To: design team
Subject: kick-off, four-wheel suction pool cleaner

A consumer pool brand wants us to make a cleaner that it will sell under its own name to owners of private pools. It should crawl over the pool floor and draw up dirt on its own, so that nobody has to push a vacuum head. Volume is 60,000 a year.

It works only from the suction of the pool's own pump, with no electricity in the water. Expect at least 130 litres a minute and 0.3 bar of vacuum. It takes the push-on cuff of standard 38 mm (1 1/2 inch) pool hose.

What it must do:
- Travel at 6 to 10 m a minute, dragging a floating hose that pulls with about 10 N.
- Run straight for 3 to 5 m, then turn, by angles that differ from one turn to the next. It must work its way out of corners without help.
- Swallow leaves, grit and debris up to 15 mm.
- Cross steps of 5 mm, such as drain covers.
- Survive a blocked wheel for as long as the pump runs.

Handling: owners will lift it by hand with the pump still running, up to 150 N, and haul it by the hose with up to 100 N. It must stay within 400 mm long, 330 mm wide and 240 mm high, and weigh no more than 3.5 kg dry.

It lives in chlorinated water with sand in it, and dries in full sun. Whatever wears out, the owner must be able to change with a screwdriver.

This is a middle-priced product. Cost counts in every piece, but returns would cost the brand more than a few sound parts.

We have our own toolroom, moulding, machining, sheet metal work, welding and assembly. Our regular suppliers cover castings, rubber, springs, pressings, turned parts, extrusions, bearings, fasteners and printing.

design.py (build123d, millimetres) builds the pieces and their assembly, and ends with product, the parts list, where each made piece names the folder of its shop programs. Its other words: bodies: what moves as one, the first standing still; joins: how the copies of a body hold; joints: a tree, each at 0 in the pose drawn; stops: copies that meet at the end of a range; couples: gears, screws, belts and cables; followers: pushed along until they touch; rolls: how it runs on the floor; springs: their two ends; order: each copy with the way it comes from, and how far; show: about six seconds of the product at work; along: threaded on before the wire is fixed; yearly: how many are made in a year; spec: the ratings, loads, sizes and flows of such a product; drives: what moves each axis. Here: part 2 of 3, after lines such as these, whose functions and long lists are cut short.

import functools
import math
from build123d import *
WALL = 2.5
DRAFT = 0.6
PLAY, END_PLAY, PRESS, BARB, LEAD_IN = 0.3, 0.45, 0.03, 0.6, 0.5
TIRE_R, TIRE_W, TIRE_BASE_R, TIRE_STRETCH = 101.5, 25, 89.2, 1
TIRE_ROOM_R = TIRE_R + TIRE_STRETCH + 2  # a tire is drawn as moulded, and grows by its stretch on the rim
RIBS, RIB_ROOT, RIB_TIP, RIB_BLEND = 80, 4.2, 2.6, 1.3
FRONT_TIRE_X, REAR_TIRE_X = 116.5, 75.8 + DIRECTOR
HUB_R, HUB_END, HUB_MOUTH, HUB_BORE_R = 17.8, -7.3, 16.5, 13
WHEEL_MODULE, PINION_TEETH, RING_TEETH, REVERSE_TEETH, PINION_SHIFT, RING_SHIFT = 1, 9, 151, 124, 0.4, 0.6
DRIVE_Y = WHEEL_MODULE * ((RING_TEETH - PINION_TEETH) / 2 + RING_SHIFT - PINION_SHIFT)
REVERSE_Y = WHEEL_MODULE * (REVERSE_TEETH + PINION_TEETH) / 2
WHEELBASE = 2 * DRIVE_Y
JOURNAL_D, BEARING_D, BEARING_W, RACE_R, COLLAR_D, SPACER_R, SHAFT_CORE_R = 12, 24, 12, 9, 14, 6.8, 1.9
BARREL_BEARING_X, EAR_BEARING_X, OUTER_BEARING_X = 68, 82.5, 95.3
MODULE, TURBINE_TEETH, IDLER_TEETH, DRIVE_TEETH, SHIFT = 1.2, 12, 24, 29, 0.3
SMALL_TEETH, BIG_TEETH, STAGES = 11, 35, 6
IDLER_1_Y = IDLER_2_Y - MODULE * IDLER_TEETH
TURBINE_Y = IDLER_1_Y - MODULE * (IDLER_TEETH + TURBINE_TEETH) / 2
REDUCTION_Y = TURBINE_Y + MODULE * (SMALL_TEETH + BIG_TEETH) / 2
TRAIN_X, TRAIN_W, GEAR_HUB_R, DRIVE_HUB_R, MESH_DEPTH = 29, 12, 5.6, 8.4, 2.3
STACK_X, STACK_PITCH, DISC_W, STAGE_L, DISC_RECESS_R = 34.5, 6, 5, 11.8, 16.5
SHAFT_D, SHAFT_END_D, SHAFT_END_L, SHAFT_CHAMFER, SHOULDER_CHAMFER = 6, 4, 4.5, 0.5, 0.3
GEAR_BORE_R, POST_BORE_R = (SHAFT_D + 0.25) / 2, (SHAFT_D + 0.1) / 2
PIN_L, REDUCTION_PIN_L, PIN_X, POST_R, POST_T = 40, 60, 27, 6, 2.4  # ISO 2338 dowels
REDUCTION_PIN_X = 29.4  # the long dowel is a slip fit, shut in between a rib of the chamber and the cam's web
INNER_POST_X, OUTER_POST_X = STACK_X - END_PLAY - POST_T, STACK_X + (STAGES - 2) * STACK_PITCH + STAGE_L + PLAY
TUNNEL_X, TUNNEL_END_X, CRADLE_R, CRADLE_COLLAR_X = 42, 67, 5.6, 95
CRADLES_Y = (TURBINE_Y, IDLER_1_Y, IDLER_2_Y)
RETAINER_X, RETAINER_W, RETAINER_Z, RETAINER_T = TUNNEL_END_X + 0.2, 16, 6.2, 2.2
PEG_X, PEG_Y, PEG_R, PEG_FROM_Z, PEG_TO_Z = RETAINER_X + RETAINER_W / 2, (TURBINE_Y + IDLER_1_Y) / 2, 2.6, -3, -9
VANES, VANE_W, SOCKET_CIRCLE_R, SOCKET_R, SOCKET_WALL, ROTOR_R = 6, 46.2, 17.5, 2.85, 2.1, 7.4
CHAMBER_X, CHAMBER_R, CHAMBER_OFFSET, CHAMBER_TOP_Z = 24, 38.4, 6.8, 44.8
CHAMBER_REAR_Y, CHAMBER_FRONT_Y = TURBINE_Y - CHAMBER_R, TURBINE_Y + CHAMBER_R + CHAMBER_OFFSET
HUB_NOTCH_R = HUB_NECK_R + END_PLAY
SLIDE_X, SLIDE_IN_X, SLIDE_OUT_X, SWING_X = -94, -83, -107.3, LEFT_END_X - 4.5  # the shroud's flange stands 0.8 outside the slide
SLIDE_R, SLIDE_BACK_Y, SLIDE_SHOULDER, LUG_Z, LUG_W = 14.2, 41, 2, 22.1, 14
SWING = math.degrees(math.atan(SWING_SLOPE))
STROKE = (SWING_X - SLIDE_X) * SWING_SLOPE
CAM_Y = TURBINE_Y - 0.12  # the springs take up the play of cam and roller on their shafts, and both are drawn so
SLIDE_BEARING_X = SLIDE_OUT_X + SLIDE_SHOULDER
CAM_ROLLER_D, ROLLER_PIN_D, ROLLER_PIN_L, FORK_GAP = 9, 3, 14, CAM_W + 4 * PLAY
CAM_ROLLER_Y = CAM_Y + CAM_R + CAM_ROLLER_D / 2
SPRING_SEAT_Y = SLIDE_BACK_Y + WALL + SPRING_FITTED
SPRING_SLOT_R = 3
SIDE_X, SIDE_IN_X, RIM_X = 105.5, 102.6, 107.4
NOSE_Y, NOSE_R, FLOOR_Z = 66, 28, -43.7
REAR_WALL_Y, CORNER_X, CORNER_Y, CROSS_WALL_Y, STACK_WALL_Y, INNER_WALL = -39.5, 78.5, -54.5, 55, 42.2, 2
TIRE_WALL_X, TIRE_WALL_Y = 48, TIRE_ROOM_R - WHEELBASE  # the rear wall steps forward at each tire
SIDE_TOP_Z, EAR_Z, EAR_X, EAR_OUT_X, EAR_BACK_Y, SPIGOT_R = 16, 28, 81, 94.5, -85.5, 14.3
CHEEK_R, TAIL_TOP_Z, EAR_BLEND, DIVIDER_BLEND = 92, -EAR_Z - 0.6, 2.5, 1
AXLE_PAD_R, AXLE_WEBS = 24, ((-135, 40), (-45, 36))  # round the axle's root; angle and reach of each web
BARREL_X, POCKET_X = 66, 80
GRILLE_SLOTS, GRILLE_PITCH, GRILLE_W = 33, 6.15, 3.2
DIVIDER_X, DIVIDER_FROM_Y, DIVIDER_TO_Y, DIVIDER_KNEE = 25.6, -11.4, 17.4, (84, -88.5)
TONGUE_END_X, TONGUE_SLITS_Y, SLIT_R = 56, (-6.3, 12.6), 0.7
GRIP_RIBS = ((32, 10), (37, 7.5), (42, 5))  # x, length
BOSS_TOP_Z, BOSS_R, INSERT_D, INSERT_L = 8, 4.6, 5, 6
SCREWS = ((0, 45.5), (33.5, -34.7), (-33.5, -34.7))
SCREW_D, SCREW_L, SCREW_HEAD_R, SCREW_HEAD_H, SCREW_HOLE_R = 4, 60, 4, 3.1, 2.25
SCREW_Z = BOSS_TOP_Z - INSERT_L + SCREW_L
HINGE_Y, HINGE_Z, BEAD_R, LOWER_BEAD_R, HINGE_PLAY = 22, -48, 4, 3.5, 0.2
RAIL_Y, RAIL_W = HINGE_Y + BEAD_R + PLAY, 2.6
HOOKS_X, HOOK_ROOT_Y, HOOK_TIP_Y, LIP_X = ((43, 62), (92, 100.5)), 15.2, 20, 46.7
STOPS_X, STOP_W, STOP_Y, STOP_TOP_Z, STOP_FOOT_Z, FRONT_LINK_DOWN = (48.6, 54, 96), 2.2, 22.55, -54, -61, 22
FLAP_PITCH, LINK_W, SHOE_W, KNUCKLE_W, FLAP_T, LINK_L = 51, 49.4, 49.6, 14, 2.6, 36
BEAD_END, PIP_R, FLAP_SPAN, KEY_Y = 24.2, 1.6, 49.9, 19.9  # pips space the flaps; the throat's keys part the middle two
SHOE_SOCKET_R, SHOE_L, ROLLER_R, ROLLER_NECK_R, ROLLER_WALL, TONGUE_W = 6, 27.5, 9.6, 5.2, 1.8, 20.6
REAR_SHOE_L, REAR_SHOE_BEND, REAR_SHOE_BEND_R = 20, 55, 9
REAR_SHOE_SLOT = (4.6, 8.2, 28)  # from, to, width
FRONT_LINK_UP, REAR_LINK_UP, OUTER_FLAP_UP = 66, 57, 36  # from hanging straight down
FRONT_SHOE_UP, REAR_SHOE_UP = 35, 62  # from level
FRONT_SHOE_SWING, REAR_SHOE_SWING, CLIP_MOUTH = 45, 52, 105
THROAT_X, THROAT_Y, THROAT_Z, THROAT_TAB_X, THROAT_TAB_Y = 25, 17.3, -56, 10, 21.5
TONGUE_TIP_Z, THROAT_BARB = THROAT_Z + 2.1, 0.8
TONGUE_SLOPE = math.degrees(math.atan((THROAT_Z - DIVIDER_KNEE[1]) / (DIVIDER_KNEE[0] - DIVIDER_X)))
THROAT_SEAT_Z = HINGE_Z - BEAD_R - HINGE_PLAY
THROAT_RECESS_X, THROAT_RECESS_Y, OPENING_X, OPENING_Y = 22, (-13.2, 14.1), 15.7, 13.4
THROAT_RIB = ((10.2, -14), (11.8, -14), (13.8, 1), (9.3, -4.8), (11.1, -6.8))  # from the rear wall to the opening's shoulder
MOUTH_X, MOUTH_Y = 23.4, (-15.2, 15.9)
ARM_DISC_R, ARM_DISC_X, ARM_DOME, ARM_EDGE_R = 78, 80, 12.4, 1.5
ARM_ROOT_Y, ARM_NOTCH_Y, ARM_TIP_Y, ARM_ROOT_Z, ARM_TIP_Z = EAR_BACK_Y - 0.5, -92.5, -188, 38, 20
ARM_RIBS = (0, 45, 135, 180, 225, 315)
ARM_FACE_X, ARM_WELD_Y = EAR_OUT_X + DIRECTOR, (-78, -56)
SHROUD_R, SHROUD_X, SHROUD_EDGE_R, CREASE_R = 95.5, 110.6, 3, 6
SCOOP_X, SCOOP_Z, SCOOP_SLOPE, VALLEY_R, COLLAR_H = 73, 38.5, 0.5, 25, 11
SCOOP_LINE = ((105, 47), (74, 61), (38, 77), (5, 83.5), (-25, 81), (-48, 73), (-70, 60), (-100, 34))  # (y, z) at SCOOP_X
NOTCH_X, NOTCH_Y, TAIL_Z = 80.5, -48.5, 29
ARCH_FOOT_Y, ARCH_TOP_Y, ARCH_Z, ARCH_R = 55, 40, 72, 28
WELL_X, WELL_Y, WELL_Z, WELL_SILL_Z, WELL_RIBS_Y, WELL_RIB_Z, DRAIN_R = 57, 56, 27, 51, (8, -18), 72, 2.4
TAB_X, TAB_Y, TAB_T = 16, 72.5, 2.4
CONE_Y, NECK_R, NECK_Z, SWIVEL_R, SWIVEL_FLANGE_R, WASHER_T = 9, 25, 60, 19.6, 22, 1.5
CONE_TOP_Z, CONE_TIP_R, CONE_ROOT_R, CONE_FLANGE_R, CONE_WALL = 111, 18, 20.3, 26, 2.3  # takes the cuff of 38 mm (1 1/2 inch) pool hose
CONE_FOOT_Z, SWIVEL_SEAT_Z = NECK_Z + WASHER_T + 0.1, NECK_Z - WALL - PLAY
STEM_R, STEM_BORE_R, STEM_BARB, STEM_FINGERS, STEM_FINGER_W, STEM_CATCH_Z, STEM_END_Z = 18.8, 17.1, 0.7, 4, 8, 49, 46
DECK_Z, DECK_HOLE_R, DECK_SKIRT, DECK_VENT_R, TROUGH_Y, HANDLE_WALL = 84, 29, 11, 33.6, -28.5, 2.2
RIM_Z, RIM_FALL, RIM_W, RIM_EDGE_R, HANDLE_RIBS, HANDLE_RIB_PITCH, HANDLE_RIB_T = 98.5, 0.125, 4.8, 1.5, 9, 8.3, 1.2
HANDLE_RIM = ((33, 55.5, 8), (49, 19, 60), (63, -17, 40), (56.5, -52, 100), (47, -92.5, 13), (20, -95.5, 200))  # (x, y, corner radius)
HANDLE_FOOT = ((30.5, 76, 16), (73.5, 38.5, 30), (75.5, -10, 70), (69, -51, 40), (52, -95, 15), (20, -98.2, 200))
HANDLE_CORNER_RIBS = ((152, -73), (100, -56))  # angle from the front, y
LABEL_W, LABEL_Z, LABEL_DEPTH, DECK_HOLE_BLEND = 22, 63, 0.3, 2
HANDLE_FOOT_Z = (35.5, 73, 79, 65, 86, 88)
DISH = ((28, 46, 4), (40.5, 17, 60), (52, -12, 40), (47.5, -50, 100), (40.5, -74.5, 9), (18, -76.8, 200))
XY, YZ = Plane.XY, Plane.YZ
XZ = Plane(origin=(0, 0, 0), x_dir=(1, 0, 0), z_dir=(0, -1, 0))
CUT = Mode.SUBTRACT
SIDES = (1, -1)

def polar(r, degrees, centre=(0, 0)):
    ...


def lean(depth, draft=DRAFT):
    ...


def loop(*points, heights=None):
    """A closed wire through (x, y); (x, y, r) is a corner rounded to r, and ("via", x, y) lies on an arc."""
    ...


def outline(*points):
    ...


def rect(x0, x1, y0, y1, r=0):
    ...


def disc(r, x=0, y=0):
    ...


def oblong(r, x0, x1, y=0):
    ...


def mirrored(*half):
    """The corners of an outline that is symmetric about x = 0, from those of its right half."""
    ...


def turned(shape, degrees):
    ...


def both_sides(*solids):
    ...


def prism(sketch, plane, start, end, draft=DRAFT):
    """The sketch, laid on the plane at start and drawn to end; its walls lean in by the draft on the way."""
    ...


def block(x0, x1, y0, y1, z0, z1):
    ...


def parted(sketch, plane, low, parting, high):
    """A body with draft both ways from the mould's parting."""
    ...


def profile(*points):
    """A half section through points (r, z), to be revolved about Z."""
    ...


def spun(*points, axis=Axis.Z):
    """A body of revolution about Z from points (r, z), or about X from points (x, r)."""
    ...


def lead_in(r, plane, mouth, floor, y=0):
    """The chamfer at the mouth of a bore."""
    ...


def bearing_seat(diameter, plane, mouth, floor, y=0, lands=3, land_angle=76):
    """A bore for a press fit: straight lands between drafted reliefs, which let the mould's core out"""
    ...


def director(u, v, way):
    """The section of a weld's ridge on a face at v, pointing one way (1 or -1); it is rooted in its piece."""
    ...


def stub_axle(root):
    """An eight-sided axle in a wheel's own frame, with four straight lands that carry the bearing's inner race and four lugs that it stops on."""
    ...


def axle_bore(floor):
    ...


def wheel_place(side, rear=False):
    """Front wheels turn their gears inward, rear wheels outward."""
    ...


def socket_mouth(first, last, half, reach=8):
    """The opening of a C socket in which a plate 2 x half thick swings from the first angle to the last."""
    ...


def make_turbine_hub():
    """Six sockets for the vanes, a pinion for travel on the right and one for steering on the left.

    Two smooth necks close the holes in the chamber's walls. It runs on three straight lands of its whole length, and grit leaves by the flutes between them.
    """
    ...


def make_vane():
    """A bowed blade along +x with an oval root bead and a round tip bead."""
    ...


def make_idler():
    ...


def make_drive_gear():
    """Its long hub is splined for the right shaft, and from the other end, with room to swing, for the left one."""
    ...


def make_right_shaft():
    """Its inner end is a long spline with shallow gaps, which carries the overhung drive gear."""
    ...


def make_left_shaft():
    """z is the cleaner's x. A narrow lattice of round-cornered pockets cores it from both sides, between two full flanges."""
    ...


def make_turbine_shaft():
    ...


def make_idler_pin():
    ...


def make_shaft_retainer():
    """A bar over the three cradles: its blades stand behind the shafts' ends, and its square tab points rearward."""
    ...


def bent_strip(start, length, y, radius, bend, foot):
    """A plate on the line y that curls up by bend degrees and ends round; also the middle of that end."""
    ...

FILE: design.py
def with_socket(plate, link_up, shoe_up, swing):
    """A shoe's section with its C socket, whose lips stop it on the link."""
    folded = 90 + link_up - shoe_up
    return plate + disc(SHOE_SOCKET_R) - disc(LOWER_BEAD_R + HINGE_PLAY) - socket_mouth(folded, folded + swing, FLAP_T / 2 + 0.03, 8)


def socket_rib(link_up, shoe_up, swing):
    """A shoe slides onto its link endwise, until this rib drops into the bead's groove"""
    back = turned(rect(0, 4.5, -2.4, 2.4), 270 + link_up - shoe_up + swing / 2)
    return parted(back - disc(LOWER_BEAD_R - BARB), XY, -0.85, 0, 0.85)


def make_front_shoe():
    clip_r, sole, mouth, edge = ROLLER_NECK_R + 2.7, -SHOE_SOCKET_R, ROLLER_NECK_R - 0.35, SHOE_L - 6.1
    plate = outline((-0.5, sole + 0.02), (edge, -clip_r), (edge - 2.4, -5), (0, sole + FLAP_T))
    clip = disc(clip_r, SHOE_L) + outline((edge - 4, -7.2), (edge, -clip_r), (SHOE_L, -clip_r), (SHOE_L, -5.6), (edge - 4, -5.2))
    way_in = outline((0, -mouth), (3.5, -mouth), (9, -mouth - 2), (9, mouth + 2), (3.5, mouth), (0, mouth))
    clip -= [disc(ROLLER_NECK_R + HINGE_PLAY, SHOE_L), turned(way_in, CLIP_MOUTH).translate((SHOE_L, 0))]
    with BuildPart() as shoe:
        add(parted(with_socket(plate, FRONT_LINK_UP, FRONT_SHOE_UP, FRONT_SHOE_SWING), XY, -SHOE_W / 2, 0, SHOE_W / 2))
        add(socket_rib(FRONT_LINK_UP, FRONT_SHOE_UP, FRONT_SHOE_SWING))
        add(parted(clip, XY, -TONGUE_W / 2, 0, TONGUE_W / 2))
    return shoe.part


def make_rear_shoe():
    plate, _ = bent_strip(0, REAR_SHOE_L, FLAP_T / 2 - SHOE_SOCKET_R, REAR_SHOE_BEND_R, REAR_SHOE_BEND, 2)
    with BuildPart() as shoe:
        add(parted(with_socket(plate, REAR_LINK_UP, REAR_SHOE_UP, REAR_SHOE_SWING), XY, -LINK_W / 2, 0, LINK_W / 2))
        add(socket_rib(REAR_LINK_UP, REAR_SHOE_UP, REAR_SHOE_SWING))
        add(shoe_slot(), mode=CUT)
    return shoe.part


def shoe_slot():
    start, end, width = REAR_SHOE_SLOT
    return prism(rect(start, end, -width / 2, width / 2), XZ, SHOE_SOCKET_R + 1, SHOE_SOCKET_R - FLAP_T - 0.4, 3)


def make_skirt_roller():
    """Two hollow drums on a neck that snaps into the shoe."""
    end, neck, bore, neck_bore = LINK_W / 2, TONGUE_W / 2 + PLAY, ROLLER_R - ROLLER_WALL, ROLLER_NECK_R - 2.2
    with BuildPart() as roller:
        revolve(profile((neck_bore, 0), (ROLLER_NECK_R, 0), (ROLLER_NECK_R, neck), (ROLLER_R, neck + 0.5, 3.2), (ROLLER_R, end, 0.6), (bore, end),
                        (bore - 0.15, neck + 2.3, 1.4), (neck_bore + 0.15, neck + 2)), Axis.Z)
        mirror(about=XY)
    return roller.part


def throat_mouth(grow=0.0):
    x, y = OPENING_X + grow, OPENING_Y + grow
    return outline((-x, y, 1.5), (x, y, 1.5), (x, 6.3 - grow / 4, 4), (0, -19.5 - 1.9 * grow, 12.5 + grow), (-x, 6.3 - grow / 4, 4))


def barb_z(x):
    """The underside of a throat's barb stands square to its tongue, which props it like a pawl and swings clear when pressed."""
    corner_x, corner_z = polar(0.25, 180 - TONGUE_SLOPE, (DIVIDER_X, TONGUE_TIP_Z))
    return corner_z + (x - corner_x) / math.tan(math.radians(TONGUE_SLOPE))


def make_throat():
    """Its barbs latch on the dividers' tongues; its tabs close the skirts' slots, and its keys keep the middle links in their hooks."""
    top, seat, root, tip = FLOOR_Z, THROAT_SEAT_Z, THROAT_X - 0.5, DIVIDER_X + THROAT_BARB
    parting = barb_z(tip)
    barb = outline((root, barb_z(root)), (tip, parting), (tip, parting + 0.4), (root, top - 1.5))
    plug = rect(-MOUTH_X + 0.2, MOUTH_X - 0.2, MOUTH_Y[0] + 0.2, MOUTH_Y[1] - 0.2, 1)
    key = FLAP_PITCH / 2 - BEAD_END - PLAY
    with BuildPart() as throat:
        add(parted(rect(-THROAT_X, THROAT_X, -THROAT_Y, THROAT_Y, 0.8), XY, THROAT_Z, parting, top))
        for side in SIDES:
            tab = rect(-THROAT_TAB_X, THROAT_TAB_X, side * (THROAT_RECESS_Y[1] + 0.1), side * THROAT_TAB_Y, 0.6)
            add(prism(tab, XY, seat, THROAT_Z - 0.6))
            add(prism(rect(1 - THROAT_TAB_X, THROAT_TAB_X - 1, side * (THROAT_Y - 1.65) + 0.45, side * HINGE_Y), XY, top, seat), mode=CUT)
            add(prism(rect(-key, key, side * (THROAT_Y - 2.5), side * KEY_Y), XY, seat, top - 1.5))
        add(both_sides(prism(barb, XZ, -TONGUE_SLITS_Y[1] + 1.5, -TONGUE_SLITS_Y[0] - 1.5, 0)))
        add(prism(plug - rect(-MOUTH_X + 1.8, MOUTH_X - 1.8, MOUTH_Y[0] + 1.8, MOUTH_Y[1] - 1.8), XY, top, top + 2.8))
        add(prism(rect(-THROAT_RECESS_X, THROAT_RECESS_X, *THROAT_RECESS_Y, 0.6) - throat_mouth(1.5), XY, THROAT_Z, top - WALL, 2), mode=CUT)
        add(both_sides(prism(outline(*THROAT_RIB), XY, top - WALL + 0.5, THROAT_Z + 0.3)))
        add(prism(throat_mouth(), XY, THROAT_Z - 1, top, -1.5), mode=CUT)
    return throat.part


# Chassis; its origin is the middle of the front axle


def tub(wall=0.0, top=0.0):
    """The hull under the axles' level, or with a wall the room inside it."""
    r, floor, step = NOSE_R - wall, FLOOR_Z + wall, RAIL_Y + RAIL_W + PLAY - wall
    above = [(NOSE_Y + r, top)] if top else []
    lip = [polar(r, -9, (NOSE_Y, 0))] if wall else []
    side_view = outline((NOSE_Y + r, 0), *lip, ("via", *polar(r, -45, (NOSE_Y, 0))), (NOSE_Y, -r), (step + 0.2, -r), (step, floor), (-70, floor), (-70, top), *above)
    x = SIDE_IN_X + WALL - wall + lean(top - floor) if wall else SIDE_X + 3
    grow = lean(top) - wall
    plan = outline(*mirrored((x, 100), (x, CORNER_Y + 0.4 - grow), (CORNER_X - grow, CORNER_Y - grow, 2), (CORNER_X - grow, TIRE_WALL_Y - grow, 2),
                             (TIRE_WALL_X, TIRE_WALL_Y - grow), (TIRE_WALL_X - 6, REAR_WALL_Y - grow)))
    return prism(side_view, YZ, -SIDE_X, SIDE_X, 0) & prism(plan, XY, top, floor - 1)


def side_wall():
    """A side wall with its cheek, seen from the side."""
    return outline((NOSE_Y + NOSE_R, 0), (DRIVE_Y + 14, 0), (DRIVE_Y, SIDE_TOP_Z - 3), (DRIVE_Y - 8, SIDE_TOP_Z), (-17, SIDE_TOP_Z), (-39, EAR_Z), (CORNER_Y + 0.7, EAR_Z),
                   (CORNER_Y + 0.4, 0), (CORNER_Y + 0.7, TAIL_TOP_Z), (-68, TAIL_TOP_Z), (-67.5, -32), (-55, -47, 20), polar(CHEEK_R, -122), ("via", 0, -CHEEK_R),
                   polar(CHEEK_R, -54.5), (57, -38, 12), polar(NOSE_R, -80, (NOSE_Y, 0)), ("via", *polar(NOSE_R, -40, (NOSE_Y, 0))))


def chamber(wall=0.0, top=0.0):
    """The lower half of the turbine's chamber, or with a wall its outside: snug at the rear, wide in front."""
    r, front, low = CHAMBER_R + wall, TURBINE_Y + CHAMBER_OFFSET, -CHAMBER_R - wall
    above = [(front + r, top), (TURBINE_Y - r, top)] if top else []
    return outline((TURBINE_Y - r, 0), ("via", *polar(r, -135, (TURBINE_Y, 0))), (TURBINE_Y, low), (front, low), ("via", *polar(r, -45, (front, 0))), (front + r, 0), *above)


def hook_windows():
    """Openings in the floor through which the lips of the skirts' hooks and stops are moulded"""
    inner, top = HINGE_Y - BEAD_R - PLAY - lean(HINGE_Z - FLOOR_Z - WALL - 1, -3), FLOOR_Z + WALL + 1
    windows = [prism(rect(x0 - 0.9, x1 + 0.9, side * inner, side * (HOOK_TIP_Y + 1.2)), XY, top, HINGE_Z - BEAD_R - PLAY, 3) for x0, x1 in HOOKS_X for side in SIDES]
    windows += [prism(rect(x - STOP_W / 2 - 0.9, x + STOP_W / 2 + 0.9, HOOK_TIP_Y - 1, STOP_Y + 1.2), XY, top, STOP_TOP_Z, 3) for x in STOPS_X]
    return both_sides(*windows)


def grille_slots():
    skin = prism(rect(NOSE_Y - 2, 100, -NOSE_R - 1, -3) - disc(NOSE_R - WALL - 1, NOSE_Y), YZ, -SIDE_X, SIDE_X, 0)
    slot = prism(rect(-GRILLE_W / 2, GRILLE_W / 2, NOSE_Y - 0.6, NOSE_Y + NOSE_R - 1.6), XY, -NOSE_R - 0.5, -2) & skin
    return [slot.translate(((k - (GRILLE_SLOTS - 1) / 2) * GRILLE_PITCH, 0, 0)) for k in range(GRILLE_SLOTS)]


def boss_cores():
    """The recesses under the rear screw bosses, and the holes that give the screws' tips room"""
    _, (x, y), _ = SCREWS
    recess = prism(rect(CHAMBER_X + WALL, x + 2.8, REAR_WALL_Y - 1, y + 2.8, 1), XY, FLOOR_Z - 0.5, -WALL)
    return both_sides(recess) + [prism(disc(SCREW_D / 2 + 0.2, x, y), XY, -9, BOSS_TOP_Z - INSERT_L, 0) for x, y in SCREWS]


def divider_line(wall=0.0):
    """The sole of a divider, which slopes from the throat down to the cheek."""
    return [(DIVIDER_X - wall, THROAT_Z + 1.6 * wall), (DIVIDER_KNEE[0], DIVIDER_KNEE[1] + 1.1 * wall, 50), (SIDE_X + 3 * wall, -CHEEK_R + 1.2 + 0.65 * wall)]


def tongue_slits():
    return both_sides(*(prism(oblong(SLIT_R, DIVIDER_X - 2, TONGUE_END_X - SLIT_R, y), XY, -76, THROAT_Z + 3.4) for y in TONGUE_SLITS_Y))


def crescent(housing):
    """The hollow between the nose's skin and a bearing housing."""
    return (disc(NOSE_R - WALL, NOSE_Y) & rect(CROSS_WALL_Y + 5, 100, -NOSE_R, -WALL)) - housing


def slide_stop_y():
    """The back wall of the slide's pocket: the slide lands on it with the left pinion at its true depth in the inner gear."""
    return SLIDE_BACK_Y + lean(SLIDE_X - SLIDE_OUT_X) - lean(SWING_X - SLIDE_OUT_X, SWING)


def spring_slots():
    """Slots in the pocket's roof and floor for the two blades that hold the springs down while the slide goes in."""
    r, y, end, mouth = SPRING_SLOT_R, SPRING_SEAT_Y - SPRING_SLOT_R - 0.6, SLIDE_X, -RIM_X - 0.1
    slot = outline((mouth, y - r - 0.4), (end, y - r), ("via", end + r, y), (end, y + r), (mouth, y + r + 0.4))
    return prism(slot, XY, -NOSE_R - 1, LUG_Z + 2 * WALL, 0)


def side_cores(side):
    """All that is hollow from one side: bores, pockets and tunnels along x."""
    out = RIM_X + 0.1
    along = lambda sketch, start, end, draft=DRAFT: prism(sketch, YZ, side * start, side * end, draft)
    hollow = prism(outline(*divider_line(INNER_WALL), (SIDE_X + 6, FLOOR_Z + 1), (DIVIDER_X - 2, FLOOR_Z + 1)), XZ, -20, 20, 0)
    hollow &= prism(rect(DIVIDER_FROM_Y + WALL, DIVIDER_TO_Y - WALL, -95, FLOOR_Z), YZ, out, DIVIDER_X - 1)
    cores = [hollow if side > 0 else hollow.mirror(YZ), axle_bore(SIDE_X + 0.5 - FRONT_TIRE_X).moved(wheel_place(side)),
             bearing_seat(BEARING_D, YZ, side * out, side * EAR_BEARING_X, -DRIVE_Y), along(disc(RACE_R + 1, -DRIVE_Y), EAR_BEARING_X, EAR_X - 1)]
    cores.append(along(rect(EAR_BACK_Y + 3.6, CORNER_Y - 0.2, WALL - EAR_Z, EAR_Z - WALL, 1.5) - disc(SPIGOT_R + 0.25, -DRIVE_Y), EAR_OUT_X, EAR_X + WALL))
    if side > 0:
        cores += [bearing_seat(BEARING_D, YZ, out, BARREL_BEARING_X, DRIVE_Y), along(disc(RACE_R + 1, DRIVE_Y), BARREL_BEARING_X, BARREL_X - 1),
                  along(crescent(disc(SPIGOT_R, DRIVE_Y) + rect(CROSS_WALL_Y, DRIVE_Y, -11.5, 0)), out, BARREL_X + WALL)]
        for y in CRADLES_Y:
            floor = (FLOOR_Z if y < HINGE_Y else -NOSE_R) + WALL
            cores += [along(rect(y - 3.5, y + 3.5, floor, -5.6, 1), out, TUNNEL_X + WALL), along(disc(SHAFT_D / 2 + 0.6, y), out, TUNNEL_END_X),
                      along(disc(SHAFT_D / 2 + 0.03, y), TUNNEL_END_X, TUNNEL_X - 1, 0)]
    else:
        guide, lug, post = SLIDE_R + 0.45, LUG_Z + 0.7, OUTER_POST_X + POST_T
        roller_way = rect(CAM_ROLLER_Y - CAM_ROLLER_D / 2 - STROKE - 0.6, SLIDE_BACK_Y, -6, 6, 1)
        pocket = oblong(guide, SPRING_SEAT_Y - 2, DRIVE_Y + 0.4) + rect(slide_stop_y(), SPRING_SEAT_Y + 0.12, WALL + 0.2 - NOSE_R, lug) + roller_way
        cores += [along(pocket, out, -SLIDE_IN_X - 0.7), along(oblong(COLLAR_D / 2 + 0.6, REVERSE_Y + 1, DRIVE_Y), POCKET_X + 3, POCKET_X - 1),
                  along(crescent(oblong(guide + WALL, CROSS_WALL_Y, DRIVE_Y)), out, POCKET_X + WALL), along(disc(SHAFT_END_D / 2 + 0.03, TURBINE_Y), out, SIDE_IN_X - 1, 0),
                  along(disc(POST_BORE_R + LEAD_IN + lean(out - post), REDUCTION_Y), out, post), lead_in(POST_BORE_R + LEAD_IN, YZ, -post, 0, REDUCTION_Y),
                  along(disc(POST_BORE_R, REDUCTION_Y), post, STACK_X - 4, 0), spring_slots()]
    return cores

def make_chassis():
    floor, front_floor, plate_x = FLOOR_Z + WALL, WALL - NOSE_R, CHAMBER_X + WALL
    hull = tub(WALL / 2, 40)
    with BuildPart() as chassis:
        # Hull and side walls
        add(tub())
        lower = prism(side_wall() & rect(-100, 100, -100, -20), YZ, SIDE_IN_X - 0.3, SIDE_X, 0) - prism(rect(-SIDE_IN_X - 0.6, SIDE_IN_X + 0.6, -120, 120), XY, -95, -19)
        upper = prism(side_wall() & rect(-100, 100, -20, 100), YZ, SIDE_IN_X, SIDE_X, 0)
        back = prism(outline((EAR_X, CORNER_Y + 0.04), (SIDE_X, CORNER_Y + 0.36), (SIDE_X, CORNER_Y + 3), (EAR_X, CORNER_Y + 3)), XY, 0, EAR_Z)
        rim = prism(side_wall() - Face(side_wall().outer_wire().offset_2d(-2, Kind.INTERSECTION)), YZ, SIDE_X, RIM_X, 0)
        add(both_sides(lower, upper, back, rim))
        add(tub(WALL, 40), mode=CUT)
        add(block(6 - POCKET_X, -plate_x - 9, STACK_WALL_Y + INNER_WALL + PLAY, CROSS_WALL_Y - 0.6, -NOSE_R - 1, front_floor + 1), mode=CUT)
        add(prism(disc(MODULE * (DRIVE_TEETH / 2 + 1.2), DRIVE_Y + MESH_DEPTH), YZ, TRAIN_X - 0.5, TRAIN_X + TRAIN_W + 0.5, 0), mode=CUT)  # room to bring the drive gear into mesh

        # Ears for the transfer shafts and rear arms, and the stub axles
        ear = outline((CORNER_Y + 1, -EAR_Z), (CORNER_Y + 1, EAR_Z), (EAR_BACK_Y + 1.2, EAR_Z, 6), (EAR_BACK_Y, 0, 100), (EAR_BACK_Y + 1.2, -EAR_Z, 6))
        ear = prism(ear, YZ, EAR_X - 1, EAR_OUT_X, 0) & parted(rect(EAR_X, EAR_OUT_X + 5, -100, -40), XY, -EAR_Z - 1, 0, EAR_Z + 1)
        corners = [edge for edge in ear.edges() if edge.bounding_box().max.X < EAR_X + 1 and edge.center().Y < CORNER_Y and abs(edge.center().Z) > 1]
        add(both_sides(ear.fillet(EAR_BLEND, corners), prism(disc(SPIGOT_R, -DRIVE_Y), YZ, EAR_OUT_X, RIM_X)))
        add([stub_axle(SIDE_X - FRONT_TIRE_X).moved(wheel_place(side)) for side in SIDES])
        webs = [prism(turned(rect(9, reach, -0.9, 0.9), angle), YZ, SIDE_X, RIM_X, 0) for angle, reach in AXLE_WEBS]
        add(both_sides(prism(disc(AXLE_PAD_R) & side_wall(), YZ, SIDE_X, RIM_X, 0), *webs))

        # Walls in the tub, and the turbine's chamber
        standing = lambda sketch, top, foot=floor - 1: prism(sketch, XY, top, foot, -DRAFT) & hull
        add(standing(rect(-POCKET_X - 1, plate_x, CROSS_WALL_Y, CROSS_WALL_Y + INNER_WALL), 0))
        near, far = STACK_WALL_Y, STACK_WALL_Y + INNER_WALL
        add(standing(outline((1 - plate_x, near - 7.2), (-plate_x - 7, near), (-POCKET_X - 1, near), (-POCKET_X - 1, far), (-plate_x - 6.2, far), (1 - plate_x, far - 6.5)), 0))
        add(standing(rect(-plate_x, plate_x, REAR_WALL_Y + 1, CROSS_WALL_Y + 1), 0))
        add(prism(rect(-CHAMBER_X, CHAMBER_X, REAR_WALL_Y - 2, CROSS_WALL_Y), XY, FLOOR_Z - 0.5, 0), mode=CUT)
        add(prism(chamber(WALL), YZ, -plate_x, plate_x, 0) & prism(rect(-plate_x, plate_x, -60, 60), XY, 0, FLOOR_Z))
        frame = rect(-CHAMBER_X - 1, CHAMBER_X + 1, -THROAT_Y + 0.1, THROAT_Y + 0.1)
        roofs = [rect(x - 1, x + 1, -RAIL_Y - 1, RAIL_Y + 1) for x in (-7, 7)]
        add(prism(frame + roofs, XY, FLOOR_Z, -24, -DRAFT))
        for side in SIDES:
            rail = prism(rect(-SIDE_IN_X - 1, SIDE_IN_X + 1, side * RAIL_Y, side * (RAIL_Y + RAIL_W)), XY, HINGE_Z - PLAY, -16, -DRAFT)
            add(rail - both_sides(block(CHAMBER_X + 1, SIDE_X, -40, 40, FLOOR_Z + 1, 0)))
        add(prism(chamber(0, 1), YZ, -plate_x, plate_x, 0) & prism(rect(-CHAMBER_X, CHAMBER_X, -60, 60), XY, 1, FLOOR_Z), mode=CUT)
        add(prism(rect(-MOUTH_X, MOUTH_X, *MOUTH_Y, 1), XY, FLOOR_Z, -26), mode=CUT)
        add(prism(disc(HUB_NOTCH_R, TURBINE_Y), YZ, -plate_x - 1, plate_x + 1, 0), mode=CUT)

        # Screw bosses; the front one stands on ribs in the open bay
        (_, front_y), (rear_x, rear_y), _ = SCREWS
        ribs = [rect(x - 1, x + 1, CHAMBER_FRONT_Y + 1, CROSS_WALL_Y + 1) for x in (-7.5, 7.5)]
        add(prism(disc(BOSS_R, 0, front_y) + rect(-7.5, 7.5, front_y - 1, front_y + 1) + ribs, XY, 0, -8))
        add(both_sides(standing(rect(CHAMBER_X + 0.5, rear_x + BOSS_R, REAR_WALL_Y - 2, rear_y + BOSS_R, 3), 0)))
        add([prism(disc(BOSS_R - 0.1, x, y), XY, 0, BOSS_TOP_Z) for x, y in SCREWS])
        add([prism(disc(INSERT_D / 2, x, y), XY, BOSS_TOP_Z, BOSS_TOP_Z - INSERT_L - 1, 0) for x, y in SCREWS] + boss_cores(), mode=CUT)

        # Cradles for the three shafts, and the retainer's socket
        for y in CRADLES_Y:
            add(standing(rect(TUNNEL_X, SIDE_IN_X + 2, y - CRADLE_R, y + CRADLE_R), 0))
            add(prism(disc(CRADLE_R, y) & rect(y - 9, y + 9, 0, 9), YZ, TUNNEL_X, TUNNEL_END_X, 0))
        add([prism(disc(CRADLE_R, y) & rect(y - 9, y + 9, 0, 9), YZ, CRADLE_COLLAR_X, SIDE_IN_X + 1, 0) for y in CRADLES_Y[:2]])
        add(standing(rect(TUNNEL_X + 0.2, TUNNEL_X + 0.2 + INNER_WALL, TURBINE_Y - CRADLE_R + 1, IDLER_1_Y), -1))
        add(standing(rect(PEG_X - 4.6, PEG_X + 4.6, TURBINE_Y + CRADLE_R - 1, IDLER_1_Y - CRADLE_R + 1), PEG_FROM_Z))
        add(prism(disc(PEG_R - 0.04, PEG_X, PEG_Y), XY, PEG_FROM_Z, floor), mode=CUT)

        # The reduction shaft's bearers: the inner one is tied to the chamber, and the outer one is a wall that runs on to the stack's front wall
        rear, front = REDUCTION_Y - POST_R, REDUCTION_Y + POST_R
        for x, end in ((INNER_POST_X, front), (OUTER_POST_X, STACK_WALL_Y + 1)):
            head = prism(disc(POST_R, REDUCTION_Y) + rect(rear, end, 1 - POST_R, 0), YZ, -x, -x - POST_T, 0)
            add(head + standing(rect(-x - POST_T, -x, rear, end), 1 - POST_R))
        for end, top in ((INNER_POST_X + 1, -POST_R), (REDUCTION_PIN_X - 0.1, 0)):
            add(standing(rect(-end, 1 - plate_x, REDUCTION_Y - 1, REDUCTION_Y + 1), top))

        # The barrel for the right shaft and the pocket for the steering slide
        nose = rect(CROSS_WALL_Y + INNER_WALL, 100, -NOSE_R, 0)
        add(prism(nose + disc(SPIGOT_R, DRIVE_Y), YZ, BARREL_X - 1, RIM_X, 0) & standing(rect(BARREL_X, SIDE_X, CROSS_WALL_Y + 2.4, 100), SIDE_TOP_Z))
        add(prism(disc(SPIGOT_R, DRIVE_Y), YZ, SIDE_IN_X, RIM_X, 0))
        guide, roof, back = SLIDE_R + 0.45 + WALL, LUG_Z + 0.7 + WALL, slide_stop_y() - WALL
        box = nose + oblong(guide, SPRING_SEAT_Y, DRIVE_Y + 0.4) + outline((back - 0.6, -NOSE_R), (SPRING_SEAT_Y + 3.2, -NOSE_R), (SPRING_SEAT_Y + 2.6, roof, 2), (back, roof, 2))
        add(prism(box, YZ, 1 - POCKET_X, -RIM_X, 0) & standing(rect(-SIDE_X, -POCKET_X, 20, 100), roof + 1))
        add(prism(box & rect(0, 100, 0, 40), YZ, -SIDE_IN_X, -RIM_X, 0))

        # Dividers with the throat's spring tongues, and hooks and stops for the skirts
        divider = prism(outline(*divider_line(), (SIDE_X, FLOOR_Z + 1), (DIVIDER_X, FLOOR_Z + 1)), XZ, -20, 20, 0)
        divider &= prism(rect(DIVIDER_X - 1, SIDE_X + 1, DIVIDER_FROM_Y, DIVIDER_TO_Y), XY, FLOOR_Z + 1, -95)
        sole = [edge for edge in divider.edges() if edge.bounding_box().size.X > 1 and edge.center().Z < THROAT_Z]
        add(both_sides(divider.fillet(DIVIDER_BLEND, sole)))
        (x0, z0), (x1, z1, _), _ = divider_line()
        for x, length in GRIP_RIBS:
            z, y = z0 + (x - x0) * (z1 - z0) / (x1 - x0), sum(TONGUE_SLITS_Y) / 2
            add(both_sides(prism(rect(x - 0.45, x + 0.45, y - length / 2, y + length / 2), XY, z + 1, z - 0.9)))
        for side in SIDES:
            seat = prism(disc(BEAD_R + HINGE_PLAY, side * HINGE_Y, HINGE_Z) + rect(side * (HINGE_Y - BEAD_R - HINGE_PLAY), side * RAIL_Y, HINGE_Z, FLOOR_Z), YZ, 0, SIDE_X, 0)
            way_in = block(0, LIP_X, side * (HINGE_Y - BEAD_R - HINGE_PLAY), side * RAIL_Y, THROAT_Z, HINGE_Z)  # for the last link of the row
            hooks = [prism(rect(x0, x1, side * HOOK_ROOT_Y, side * HOOK_TIP_Y), XY, FLOOR_Z + 1, HINGE_Z - BEAD_R - 2) - seat - way_in for x0, x1 in HOOKS_X]
            add(both_sides(*hooks))
        add(both_sides(*(prism(rect(x - STOP_W / 2, x + STOP_W / 2, DIVIDER_TO_Y - 1.2, STOP_Y), XY, STOP_TOP_Z, STOP_FOOT_Z) for x in STOPS_X)))
        above_beads = block(-SIDE_X, SIDE_X, -30, 30, HINGE_Z, 0)
        add([window & above_beads for window in hook_windows()], mode=CUT)

        for side in SIDES:
            for core in side_cores(side):
                add(core, mode=CUT)
        add(grille_slots() + tongue_slits(), mode=CUT)
    return chassis.part


# Rear arms; the right one is drawn about the front axle


def arm_dome(wall=0.0):
    rim, crown = ARM_DISC_X + 1.8 - wall, ARM_DISC_X + ARM_DOME - wall
    base = ARM_DISC_X - wall
    dome = spun((base, 0), (base, ARM_DISC_R), (rim, ARM_DISC_R), ("via", crown - (crown - rim) / 4, ARM_DISC_R / 2), (crown, 0), axis=Axis.X)
    return dome.translate((0, -WHEELBASE, 0))


def arm_beam(wall=0.0):
    """The tapered beam and the plate on the ear, or with a wall the rooms in them."""
    w, root = wall, ARM_ROOT_Y
    face = outline((70, -40), (RIM_X - w, -40), (RIM_X - w, root + 4.5), (99.2 - w, ARM_TIP_Y + 14, 60), (96 - w, ARM_TIP_Y - 3), (70, ARM_TIP_Y - 3))
    beam = outline((root - w, w - ARM_ROOT_Z - 0.5), (root - w, EAR_Z - w), (ARM_NOTCH_Y + 0.5 - w, EAR_Z - w), (ARM_NOTCH_Y - w, ARM_ROOT_Z - 0.5 - w),
                   (ARM_TIP_Y + 3 + w, ARM_TIP_Z - w, 10 - w), (ARM_TIP_Y - 0.5 + w, 0, 60), (ARM_TIP_Y + 3 + w, w - ARM_TIP_Z, 10 - w))
    plate = rect(root - 1 + 1.2 * w, CORNER_Y - PLAY - w, w - EAR_Z, EAR_Z - w)
    solids = [prism(beam, YZ, ARM_DISC_X - w, RIM_X + 1), prism(plate, YZ, ARM_FACE_X - w, RIM_X + 1)]
    if not wall:
        heel = outline((root - 1, -ARM_ROOT_Z - 0.3), (root + 4.5, -ARM_ROOT_Z - 1), (root + 6, 1 - EAR_Z), (root - 1, 1 - EAR_Z))
        solids.append(prism(heel, YZ, EAR_OUT_X - 2, RIM_X + 1) - block(70, ARM_FACE_X, root, 0, -EAR_Z - PLAY, 0))
    return [solid & prism(face, XY, -60, 60, 0) for solid in solids]


def arm_heel_pocket():
    root, low, top = ARM_ROOT_Y, 1.8 - ARM_ROOT_Z, -EAR_Z - 1.3
    return prism(outline((root, low), (root + 2.7, low - 0.4), (root + 3.8, top), (root, top)), YZ, EAR_OUT_X - 2, RIM_X - WALL - 0.4)


def make_right_arm():
    """A hollow beam across the outside of a domed disc, with a stub axle at one end and a socket for the chassis's spigot at the other; two ridges weld it to the ear."""
    place, back, notch = wheel_place(1, rear=True), ARM_ROOT_Y - 0.2, ARM_NOTCH_Y - 0.2
    root, rib_x = REAR_TIRE_X - 100.2, REAR_TIRE_X - HUB_END + 0.6
    with BuildPart() as arm:
        add(arm_beam())
        rim = [edge for edge in arm.faces().filter_by(lambda face: face.normal_at().X > 0.9).edges() if edge.center().Y < notch - 1]
        fillet([edge for edge in rim if rim.count(edge) == 1], ARM_EDGE_R)
        ear_room = outline((back, -90), (0, -90), (0, 90), (notch, 90), (notch, EAR_Z - PLAY), (back, EAR_Z - PLAY))
        add(arm_dome() - arm_dome(WALL) - prism(ear_room, YZ, 70, RIM_X, 0))
        add(arm_dome(WALL) & block(70, RIM_X, ARM_TIP_Y - 5, ARM_NOTCH_Y - 0.5, -50, 50), mode=CUT)
        add(arm_beam(WALL), mode=CUT)
        add(arm_heel_pocket(), mode=CUT)
        inside = arm_beam(WALL / 2)[0]
        ribs = [prism(turned(rect(5.5, 70, -0.7, 0.7), angle).translate((-WHEELBASE, 0)), YZ, rib_x, RIM_X, -DRAFT) & inside for angle in ARM_RIBS]
        add(ribs + [stub_axle(root).moved(place)])
        add(axle_bore(root + 2).moved(place), mode=CUT)
        add(prism(disc(SPIGOT_R + 2.1, -DRIVE_Y) & rect(ARM_ROOT_Y - 1, CORNER_Y - 1, -30, 30), YZ, ARM_FACE_X, RIM_X - 1, -DRAFT))
        add(prism(disc(SPIGOT_R + PRESS, -DRIVE_Y), YZ, EAR_OUT_X, RIM_X + 1) + lead_in(SPIGOT_R + LEAD_IN, YZ, ARM_FACE_X, RIM_X, -DRIVE_Y), mode=CUT)
        ridges = [outline(*((x, z) for z, x in director(side * (EAR_Z - WALL / 2), ARM_FACE_X, -1))) for side in SIDES]
        add([prism(ridge, XZ, -ARM_WELD_Y[0], -ARM_WELD_Y[1], 0) for ridge in ridges])
    return arm.part


def make_left_arm():
    with BuildPart() as arm:
        add(make_right_arm())
        mirror(about=YZ, mode=Mode.REPLACE)
    return arm.part


# Shroud, swivel and handle; their origin is the middle of the front axle, but the swivel's pieces are drawn about their own axis


@functools.cache
def scoop(depth=0.0):
    """The valley that falls from the shroud's crease toward the handle, sunk by a depth."""
    line = Edge.make_spline([Vector(SCOOP_X, y, z - 1.17 * depth) for y, z in SCOOP_LINE])
    front, rear = line.start_point(), line.end_point()
    corners = [rear, Vector(SCOOP_X, rear.Y, 220), Vector(SCOOP_X, front.Y, 220), front]
    section = Face(Wire([line, *(Edge.make_line(a, b) for a, b in zip(corners, corners[1:]))]))
    slope = Vector(1, 0, SCOOP_SLOPE)
    half = (Solid.extrude(section.translate(slope * -SCOOP_X), slope * 125) & block(0, 125, -99, 104, SCOOP_Z - depth, 130)).solid()
    valleys = half.edges().filter_by(GeomType.LINE, reverse=True).sort_by(Axis.Z)[:2]
    half = half.fillet(VALLEY_R + depth, [valleys.sort_by(Axis.Y)[-1]])
    return half + half.mirror(YZ)


@functools.cache
def shroud_skin(wall=0.0):
    """A drum about the axle, scooped toward the handle; with a wall, the room under it."""
    r, x = SHROUD_R - wall, SHROUD_X - wall
    drum = prism(turned(disc(r), -90), YZ, -120, 120, 0) & prism(rect(-x, x, -110, 110), XY, -wall, 100)
    skin = (drum.fillet(SHROUD_EDGE_R - wall, drum.edges().filter_by(GeomType.LINE, reverse=True)) - scoop(wall)).solid()
    arch = skin.faces().filter_by(GeomType.CYLINDER).sort_by(SortBy.AREA)[-1]
    return skin.fillet(CREASE_R - wall, [edge for edge in arch.edges() if abs(edge.center().X) < x - 10 and edge.bounding_box().min.Z > 20])


def collar(wall=0.0):
    """The rim of the well, which stands inside the handle."""
    return handle_skin(HANDLE_WALL + 0.7 + wall) - scoop(wall - COLLAR_H) & block(-90, 90, NOTCH_Y - 2, 90, 0, 100)


def well(wall=0.0):
    """The well round the turbine housing, or with a wall its outside."""
    x, y, back = WELL_X + wall, WELL_Y + wall, NOTCH_Y + WALL + 0.9 - wall * 2
    plan = outline(*mirrored((25 + wall * 0.4, y, 10 + wall), (x, 22 + wall * 0.4, 14 + wall), (x, back, 2)))
    return prism(plan, XY, 100, WELL_Z - wall)


def rear_notch(wall=0.0):
    """The room for the rear wheels behind the shroud."""
    x, y = NOTCH_X + wall, NOTCH_Y + wall
    return prism(outline(*mirrored((x, y, 6 + wall), (x, -120))), XY, 100, -5)


def hood(wall=0.0):
    """The upper half of the turbine's chamber with its outlet, or with a wall its outside."""
    x, rear, front, top = CHAMBER_X + wall, CHAMBER_REAR_Y - wall, CHAMBER_FRONT_Y + wall, CHAMBER_TOP_Z + wall
    arch = outline((rear - 2, -2), (rear - 2, WELL_Z + wall), (TURBINE_Y - 16, top, 30 + wall), (front + 2, top, 16 + wall), (front + 2, -2))
    plan = rect(-x, x, rear, front, 1 + wall)
    walls = parted(plan, XY, 0, WELL_Z - WALL / 2, top + 1) if wall else prism(plan, XY, -1, top + 1)
    r, neck_top = NECK_R - WALL + wall, NECK_Z - WALL + wall
    return (walls & prism(arch, YZ, -x - 1, x + 1, 0)) + prism(disc(r + 0.3, 0, CONE_Y), XY, WELL_Z + 1, neck_top)


def rear_window():
    return prism(rect(-WELL_X + 4, WELL_X - 4, WELL_SILL_Z, 110), XZ, -NOTCH_Y - 5, -NOTCH_Y + 5, 0)


def shroud_reliefs():
    """What is open under the shroud's lower edges: arches and shaft notches in the flanges, and room for ears and tires."""
    arch = outline(*mirrored((ARCH_FOOT_Y, -2), (ARCH_TOP_Y, ARCH_Z, ARCH_R)))
    notches = [oblong(SPACER_R, REVERSE_Y, DRIVE_Y), disc(SPACER_R, -DRIVE_Y)]
    flanges = [prism(sketch, YZ, SHROUD_X - WALL - 1.5, SHROUD_X + 10, 0) for sketch in (arch, *notches)]
    tail = block(NOTCH_X - 5, SHROUD_X - WALL - lean(TAIL_Z) - 0.01, -100, NOTCH_Y + 4, -2, TAIL_Z)
    tire_room = prism(disc(TIRE_ROOM_R, -WHEELBASE) & rect(NOTCH_Y - 8, 0, 0, 60), YZ, 45, NOTCH_X - 1, 0)
    return [*both_sides(*flanges, tail, tire_room), block(-45, 45, NOTCH_Y - 8, NOTCH_Y + 4, -2, WELL_Z - WALL)]


def tab_slot():
    return prism(rect(-TAB_X - 0.5, TAB_X + 0.5, TAB_Y - TAB_T / 2 - 0.4, TAB_Y + TAB_T / 2 + 0.4, 0.5), XY, SCOOP_Z + 3, SCOOP_Z - 4)


def screw_tubes(wall=0.0):
    tubes = []
    for k, (x, y) in enumerate(SCREWS):
        top, waist = SCREW_Z - (WALL if k else 0), WELL_Z - WALL / 2
        if wall:
            tubes.append(parted(disc(SCREW_HOLE_R + wall, x, y), XY, BOSS_TOP_Z, waist, top))
        else:
            tubes += [prism(disc(SCREW_HOLE_R, x, y), XY, waist, end, -DRAFT) for end in (BOSS_TOP_Z - 1, top + 1)]
    return tubes


def keeper_rib():
    """It ends just over the shaft retainer, which can't lift out while the shroud is on"""
    return prism(rect(WELL_X + 1.2, PEG_X - 3, PEG_Y - 0.7, PEG_Y + 0.7), XY, RETAINER_Z + RETAINER_T + 1, SHROUD_R, -DRAFT)


def make_shroud():
    """The arched cover, with the well and the upper turbine housing moulded in."""
    with BuildPart() as shroud:
        add([shroud_skin(), collar()])
        add([rear_notch(), well()], mode=CUT)
        add(shroud_skin(WALL) + collar(WALL) - rear_notch(WALL) - well(WALL) - keeper_rib(), mode=CUT)
        add(rear_window(), mode=CUT)
        add(shroud_reliefs(), mode=CUT)
        add(prism(outline((SHROUD_R - 1.5, 0), (SHROUD_R + 1, 0), (SHROUD_R + 1, 2, 0.9), (SHROUD_R - 1.5, 3.2)), YZ, -SHROUD_X + 0.3, SHROUD_X - 0.3, 0))
        add([hood(WALL), *screw_tubes(2.6)])
        add(prism(rect(-0.9, 0.9, NOTCH_Y + 2, CONE_Y - 15) + rect(-0.9, 0.9, CONE_Y + 20, WELL_Y + 0.5), XY, WELL_Z - 1, WELL_SILL_Z - 0.5))
        add(both_sides(*(prism(rect(WELL_X - 3.2, WELL_X + 0.5, y - 0.8, y + 0.8), XY, WELL_Z - 1, WELL_RIB_Z) for y in WELL_RIBS_Y)))
        add([hood(), *screw_tubes(), tab_slot()], mode=CUT)
        add(prism(disc(SWIVEL_R + PLAY, 0, CONE_Y), XY, NECK_Z - 4, NECK_Z + 1, 0), mode=CUT)
        add(prism(disc(HUB_NOTCH_R, TURBINE_Y), YZ, -CHAMBER_X - 4, CHAMBER_X + 4, 0), mode=CUT)
        drains = [oblong(DRAIN_R, 14, 26, WELL_Y - 12), *(turned(oblong(DRAIN_R, y - 6, y + 6, 8 - WELL_X), 90) for y in (14, -14))]
        add(both_sides(*(prism(drain, XY, WELL_Z + 1, WELL_Z - WALL - 1, 0) for drain in drains)), mode=CUT)
    return shroud.part


def make_swivel_cone():
    """Its journal goes down through the housing to a shoulder, which sets the end play; four fingers with square barbs snap through the retainer at 90 N"""
    shoulder, hook, side = CONE_FOOT_Z + 8.5, STEM_R + STEM_BARB, STEM_FINGER_W / 2
    barb = profile((STEM_R - 1, STEM_END_Z), (STEM_R - 0.1, STEM_END_Z), (hook, STEM_CATCH_Z - 0.4), (hook, STEM_CATCH_Z), (STEM_R - 1, STEM_CATCH_Z))
    slits = [prism(rect(STEM_BORE_R - 2, hook + 1, side * way, (side + 1.5) * way), XY, STEM_END_Z - 0.5, SWIVEL_SEAT_Z - 0.3) for way in SIDES]
    with BuildPart() as cone:
        revolve(profile((STEM_BORE_R, STEM_END_Z), (STEM_R - 0.3, STEM_END_Z), (STEM_R, STEM_CATCH_Z), (STEM_R, SWIVEL_SEAT_Z), (SWIVEL_R - PRESS, SWIVEL_SEAT_Z),
                        (SWIVEL_R + PRESS, CONE_FOOT_Z), (CONE_FLANGE_R, CONE_FOOT_Z), (CONE_FLANGE_R - 0.1, CONE_FOOT_Z + 4.5, 1.5), (CONE_ROOT_R, shoulder, 3),
                        (CONE_TIP_R, CONE_TOP_Z, 1), (CONE_TIP_R - CONE_WALL, CONE_TOP_Z, 0.6)), Axis.Z)
        revolve(profile((CONE_ROOT_R, CONE_FOOT_Z), (CONE_FLANGE_R - CONE_WALL + 0.1, CONE_FOOT_Z), (CONE_FLANGE_R - CONE_WALL, CONE_FOOT_Z + 3),
                        (CONE_ROOT_R + 0.1, CONE_FOOT_Z + 5)), Axis.Z, mode=CUT)
        with PolarLocations(0, STEM_FINGERS, 45):
            add(turned(Solid.revolve(barb, 29, Axis.Z), -14.5))
            add(slits, mode=CUT)
    return cone.part


def make_swivel_retainer():
    """A flanged ring under the housing's neck, which takes the hose's pull"""
    bore, foot, under = STEM_R + 0.05, STEM_CATCH_Z + 0.05, SWIVEL_SEAT_Z - 2
    with BuildPart() as ring:
        revolve(profile((bore, foot), (bore + 1.9, foot), (bore + 2, under, 0.5), (SWIVEL_FLANGE_R, under), (SWIVEL_FLANGE_R, SWIVEL_SEAT_Z),
                        (bore + lean(SWIVEL_SEAT_Z - foot), SWIVEL_SEAT_Z)), Axis.Z)
    return ring.part


def make_swivel_washer():
    with BuildPart() as washer:
        with BuildSketch(XY.offset(NECK_Z)):
            Circle(CONE_FLANGE_R)
            Circle(SWIVEL_R + PLAY, mode=CUT)
        extrude(amount=WASHER_T)
    return washer.part


def shrunk(half, by):
    """The corners of a symmetric outline, given by its right half and moved inward all round."""
    points, out = mirrored(*half), []
    for k, (x, y, r) in enumerate(half):
        here = Vector(x, y)
        back, on = ((Vector(*q[:2]) - here).normalized() for q in (points[k - 1], points[k + 1]))
        corner = here + (back + on) * (by / abs(back.cross(on).Z))
        out.append((corner.X, corner.Y, max(r - by, 1)))
    return mirrored(*out)


def rim_loop(inset, drop):
    corners = shrunk(HANDLE_RIM, inset)
    return loop(*corners, heights=[RIM_Z - drop - RIM_FALL * y for _, y, _ in corners])


@functools.cache
def handle_skin(wall=0.0):
    """The handle's outside, from its foot on the shroud to its rim; with a wall, the room in it."""
    foot = shrunk(HANDLE_FOOT, 0.9 * wall)
    heights = [z - 0.6 * wall for z in HANDLE_FOOT_Z + HANDLE_FOOT_Z[::-1]]
    return Solid.make_loft([loop(*foot).translate((0, 0, 28 - wall)), loop(*foot, heights=heights), rim_loop(0.55 * wall, 1.2 * wall)], ruled=True)


def handle_dish(wall=0.0):
    """The dish round the cone, the trough for the screws and the opening for the hand; with a wall, their outside."""
    floor = outline(*shrunk(DISH, -wall))
    dish = Solid.make_loft([floor.outer_wire().translate((0, 0, DECK_Z - wall)), rim_loop(RIM_W - 0.8 * wall, -0.4)], ruled=True)
    return dish + prism(floor & rect(-80, 80, -120, TROUGH_Y + wall), XY, DECK_Z - wall, SCREW_Z - wall * WALL / HANDLE_WALL, 1)


def handle_seat():
    """What the handle's lower edge stands on or clears: the shroud, and the rear tires."""
    rise = outline((NOTCH_Y - 0.3, 10), (NOTCH_Y - 1, 71), (-76, 87, 60), (-110, 96), (-110, 10))
    return [shroud_skin(-0.15) - block(-53, 53, -60, 20, 50, 100), block(-100, 100, -110, 100, 10, 30), prism(rise, YZ, -100, 100, 0)]


def label_seat():
    """A shallow square in the handle's front."""
    (_, foot_y, _), (_, rim_y, _) = HANDLE_FOOT[0], HANDLE_RIM[0]
    foot, up = Vector(0, foot_y, HANDLE_FOOT_Z[0]), Vector(0, rim_y - foot_y, RIM_Z - RIM_FALL * rim_y - HANDLE_FOOT_Z[0])
    face = Plane(foot + up * ((LABEL_Z - foot.Z) / up.Z), x_dir=(-1, 0, 0), z_dir=(0, up.Z, -up.Y))
    return prism(rect(-LABEL_W / 2, LABEL_W / 2, -LABEL_W / 2, LABEL_W / 2, 1.5), face, LABEL_DEPTH, -LABEL_DEPTH, 45)


def make_handle():
    """The blue top: a dish round the cone, and a grip at the rear that is ribbed underneath."""
    half = HANDLE_RIB_T / 2
    fins = [rect(x - half, x + half, -105, -70) for x in (HANDLE_RIB_PITCH * (k - (HANDLE_RIBS - 1) / 2) for k in range(HANDLE_RIBS))]
    for side in SIDES:
        fins += [turned(rect(0, 40, -half, half), 90 - side * angle).translate((side * 35, y)) for angle, y in HANDLE_CORNER_RIBS]
    with BuildPart() as handle:
        add(handle_skin())
        add(handle_dish(), mode=CUT)
        fillet(handle.faces().filter_by(GeomType.PLANE).filter_by(lambda face: face.normal_at().Z > 0.9).sort_by(Axis.Z)[-1].edges(), RIM_EDGE_R)
        add(handle_skin(HANDLE_WALL) - handle_dish(HANDLE_WALL) - [prism(fin, XY, 70, 115, -DRAFT) for fin in fins], mode=CUT)
        for seat in handle_seat():
            add(seat, mode=CUT)
        add(prism(disc(DECK_HOLE_R + 2.1, 0, CONE_Y), XY, DECK_Z - 1, DECK_Z - DECK_SKIRT, 8))
        add(prism(disc(DECK_HOLE_R, 0, CONE_Y), XY, DECK_Z + 1, DECK_Z - DECK_SKIRT - 1, 8), mode=CUT)
        fillet([edge for edge in handle.edges().filter_by(GeomType.CIRCLE) if (edge.arc_center - Vector(0, CONE_Y, DECK_Z)).length < 0.01], DECK_HOLE_BLEND)
        add(label_seat(), mode=CUT)
        add([prism(oblong(1.1, -2, 2, CONE_Y + DECK_VENT_R * side), XY, DECK_Z + 1, DECK_Z - 3, 0) for side in SIDES], mode=CUT)
        add([prism(disc(SCREW_HOLE_R, x, y), XY, SCREW_Z + 1, SCREW_Z - 4, 0) for x, y in SCREWS[1:]], mode=CUT)
        add(prism(rect(-TAB_X, TAB_X, TAB_Y - TAB_T / 2, TAB_Y + TAB_T / 2), XY, SCOOP_Z + 3, SCOOP_Z - 6))
    return handle.part


def make_screw():
    r = SCREW_D / 2
    with BuildPart() as screw:  # DIN 7985, M4
        revolve(profile((0, -SCREW_L), (r - 0.45, -SCREW_L), (r, 0.5 - SCREW_L), (r, 0), (SCREW_HEAD_R, 0), (SCREW_HEAD_R, 1.4), ("via", 2.3, 2.7), (0, SCREW_HEAD_H)), Axis.Z)
        with BuildSketch(XY.offset(SCREW_HEAD_H)):
            with PolarLocations(0, 2, angular_range=180):
                Rectangle(4.4, 1)
        extrude(amount=-1.9, mode=CUT)
    return screw.part


def make_insert():
    with BuildPart() as insert:
        Cylinder(INSERT_D / 2, INSERT_L, align=(Align.CENTER, Align.CENTER, Align.MAX))
        Cylinder(SCREW_D / 2, INSERT_L, align=(Align.CENTER, Align.CENTER, Align.MAX), mode=CUT)
    return insert.part


# Assembly. Angles turn about +X, from the front upward.


def across(x, y, angle=0, way=1, z=0):
    """The place of a piece whose own z lies across the cleaner, pointing right (1) or left (-1)."""
    return Plane((x, y, TIRE_R + z), (0, *polar(1, angle)), (way, 0, 0)).location


def meshing(teeth, angle, toward, mate_teeth):
    """The angle of a gear that meshes with one of so many teeth at that angle, and lies toward 0 or 180 from it."""
    return toward + 180 - (180 - teeth * (toward - angle)) / mate_teeth


IDLER_2_ANGLE = meshing(DRIVE_TEETH, 0, 180, IDLER_TEETH)
IDLER_1_ANGLE = meshing(IDLER_TEETH, IDLER_2_ANGLE, 180, IDLER_TEETH)
TURBINE_ANGLE = meshing(IDLER_TEETH, IDLER_1_ANGLE, 180, TURBINE_TEETH) % 30
STAGE_ANGLES = [TURBINE_ANGLE]
for stage in range(STAGES):
    STAGE_ANGLES.append(meshing(SMALL_TEETH, STAGE_ANGLES[-1], 180 * (stage % 2), BIG_TEETH) % (360 / BIG_TEETH))
STAGE_Y = [(REDUCTION_Y, TURBINE_Y)[k % 2] for k in range(STAGES - 1)] + [CAM_Y]
CAM_ANGLE = STAGE_ANGLES[-1] + 3 * 360 / SMALL_TEETH
VANE_SPOKES = [TURBINE_ANGLE + 360 * k / VANES for k in range(VANES)]
VANE_ROOTS = [polar(SOCKET_CIRCLE_R, spoke, (TURBINE_Y, 0)) for spoke in VANE_SPOKES]

# Wheels: side, rear, the wheel's turn in ring gear teeth, the tire's turn on it in ribs
WHEELS = {"right front": (1, False, 0, -13), "left front": (-1, False, 0, 25), "right rear": (1, True, 17, 0), "left rear": (-1, True, -4, 0)}
BODY = Pos(0, 0, TIRE_R)
AXLES = [BODY * wheel_place(side, rear) for side, rear, _, _ in WHEELS.values()]
RIMS = [axle * Rot(0, 0, 360 * teeth / RING_TEETH) for axle, (_, _, teeth, _) in zip(AXLES, WHEELS.values())]
TREADS = [rim * Rot(0, 0, 360 * ribs / RIBS) for rim, (_, _, _, ribs) in zip(RIMS, WHEELS.values())]

SHAFT_BEARINGS = [across(x, DRIVE_Y) for x in (BARREL_BEARING_X, OUTER_BEARING_X)]
SHAFT_BEARINGS += [across(side * x, -DRIVE_Y, way=side) for side in SIDES for x in (EAR_BEARING_X, OUTER_BEARING_X)]
SHAFT_BEARINGS += [across(SLIDE_BEARING_X, DRIVE_Y)]

FLAPS_X = [FLAP_PITCH * (k - 1.5) for k in range(4)]
FRONT_LINK, REAR_LINK, OUTER_FLAP = FRONT_LINK_UP - 90, -REAR_LINK_UP - 90, -OUTER_FLAP_UP - 90

FRONT_KNEE, REAR_KNEE = polar(LINK_L, FRONT_LINK, (HINGE_Y, HINGE_Z)), polar(LINK_L, REAR_LINK, (-HINGE_Y, HINGE_Z))
ROLLER_AXIS = polar(SHOE_L, FRONT_SHOE_UP, FRONT_KNEE)

if __name__ == "__main__":
    chassis = make_chassis()
    right_arm = make_right_arm()
    left_arm = make_left_arm()
    shroud = make_shroud()
    handle = make_handle()
    screw = make_screw()
    insert = make_insert()
    swivel_cone = make_swivel_cone()
    swivel_retainer = make_swivel_retainer()
    swivel_washer = make_swivel_washer()
    turbine_hub = make_turbine_hub()
    vane = make_vane()
    turbine_shaft = make_turbine_shaft()
    idler = make_idler()
    idler_pin = make_idler_pin()
    shaft_retainer = make_shaft_retainer()
    drive_gear = make_drive_gear()
    right_shaft = make_right_shaft()
    left_shaft = make_left_shaft()
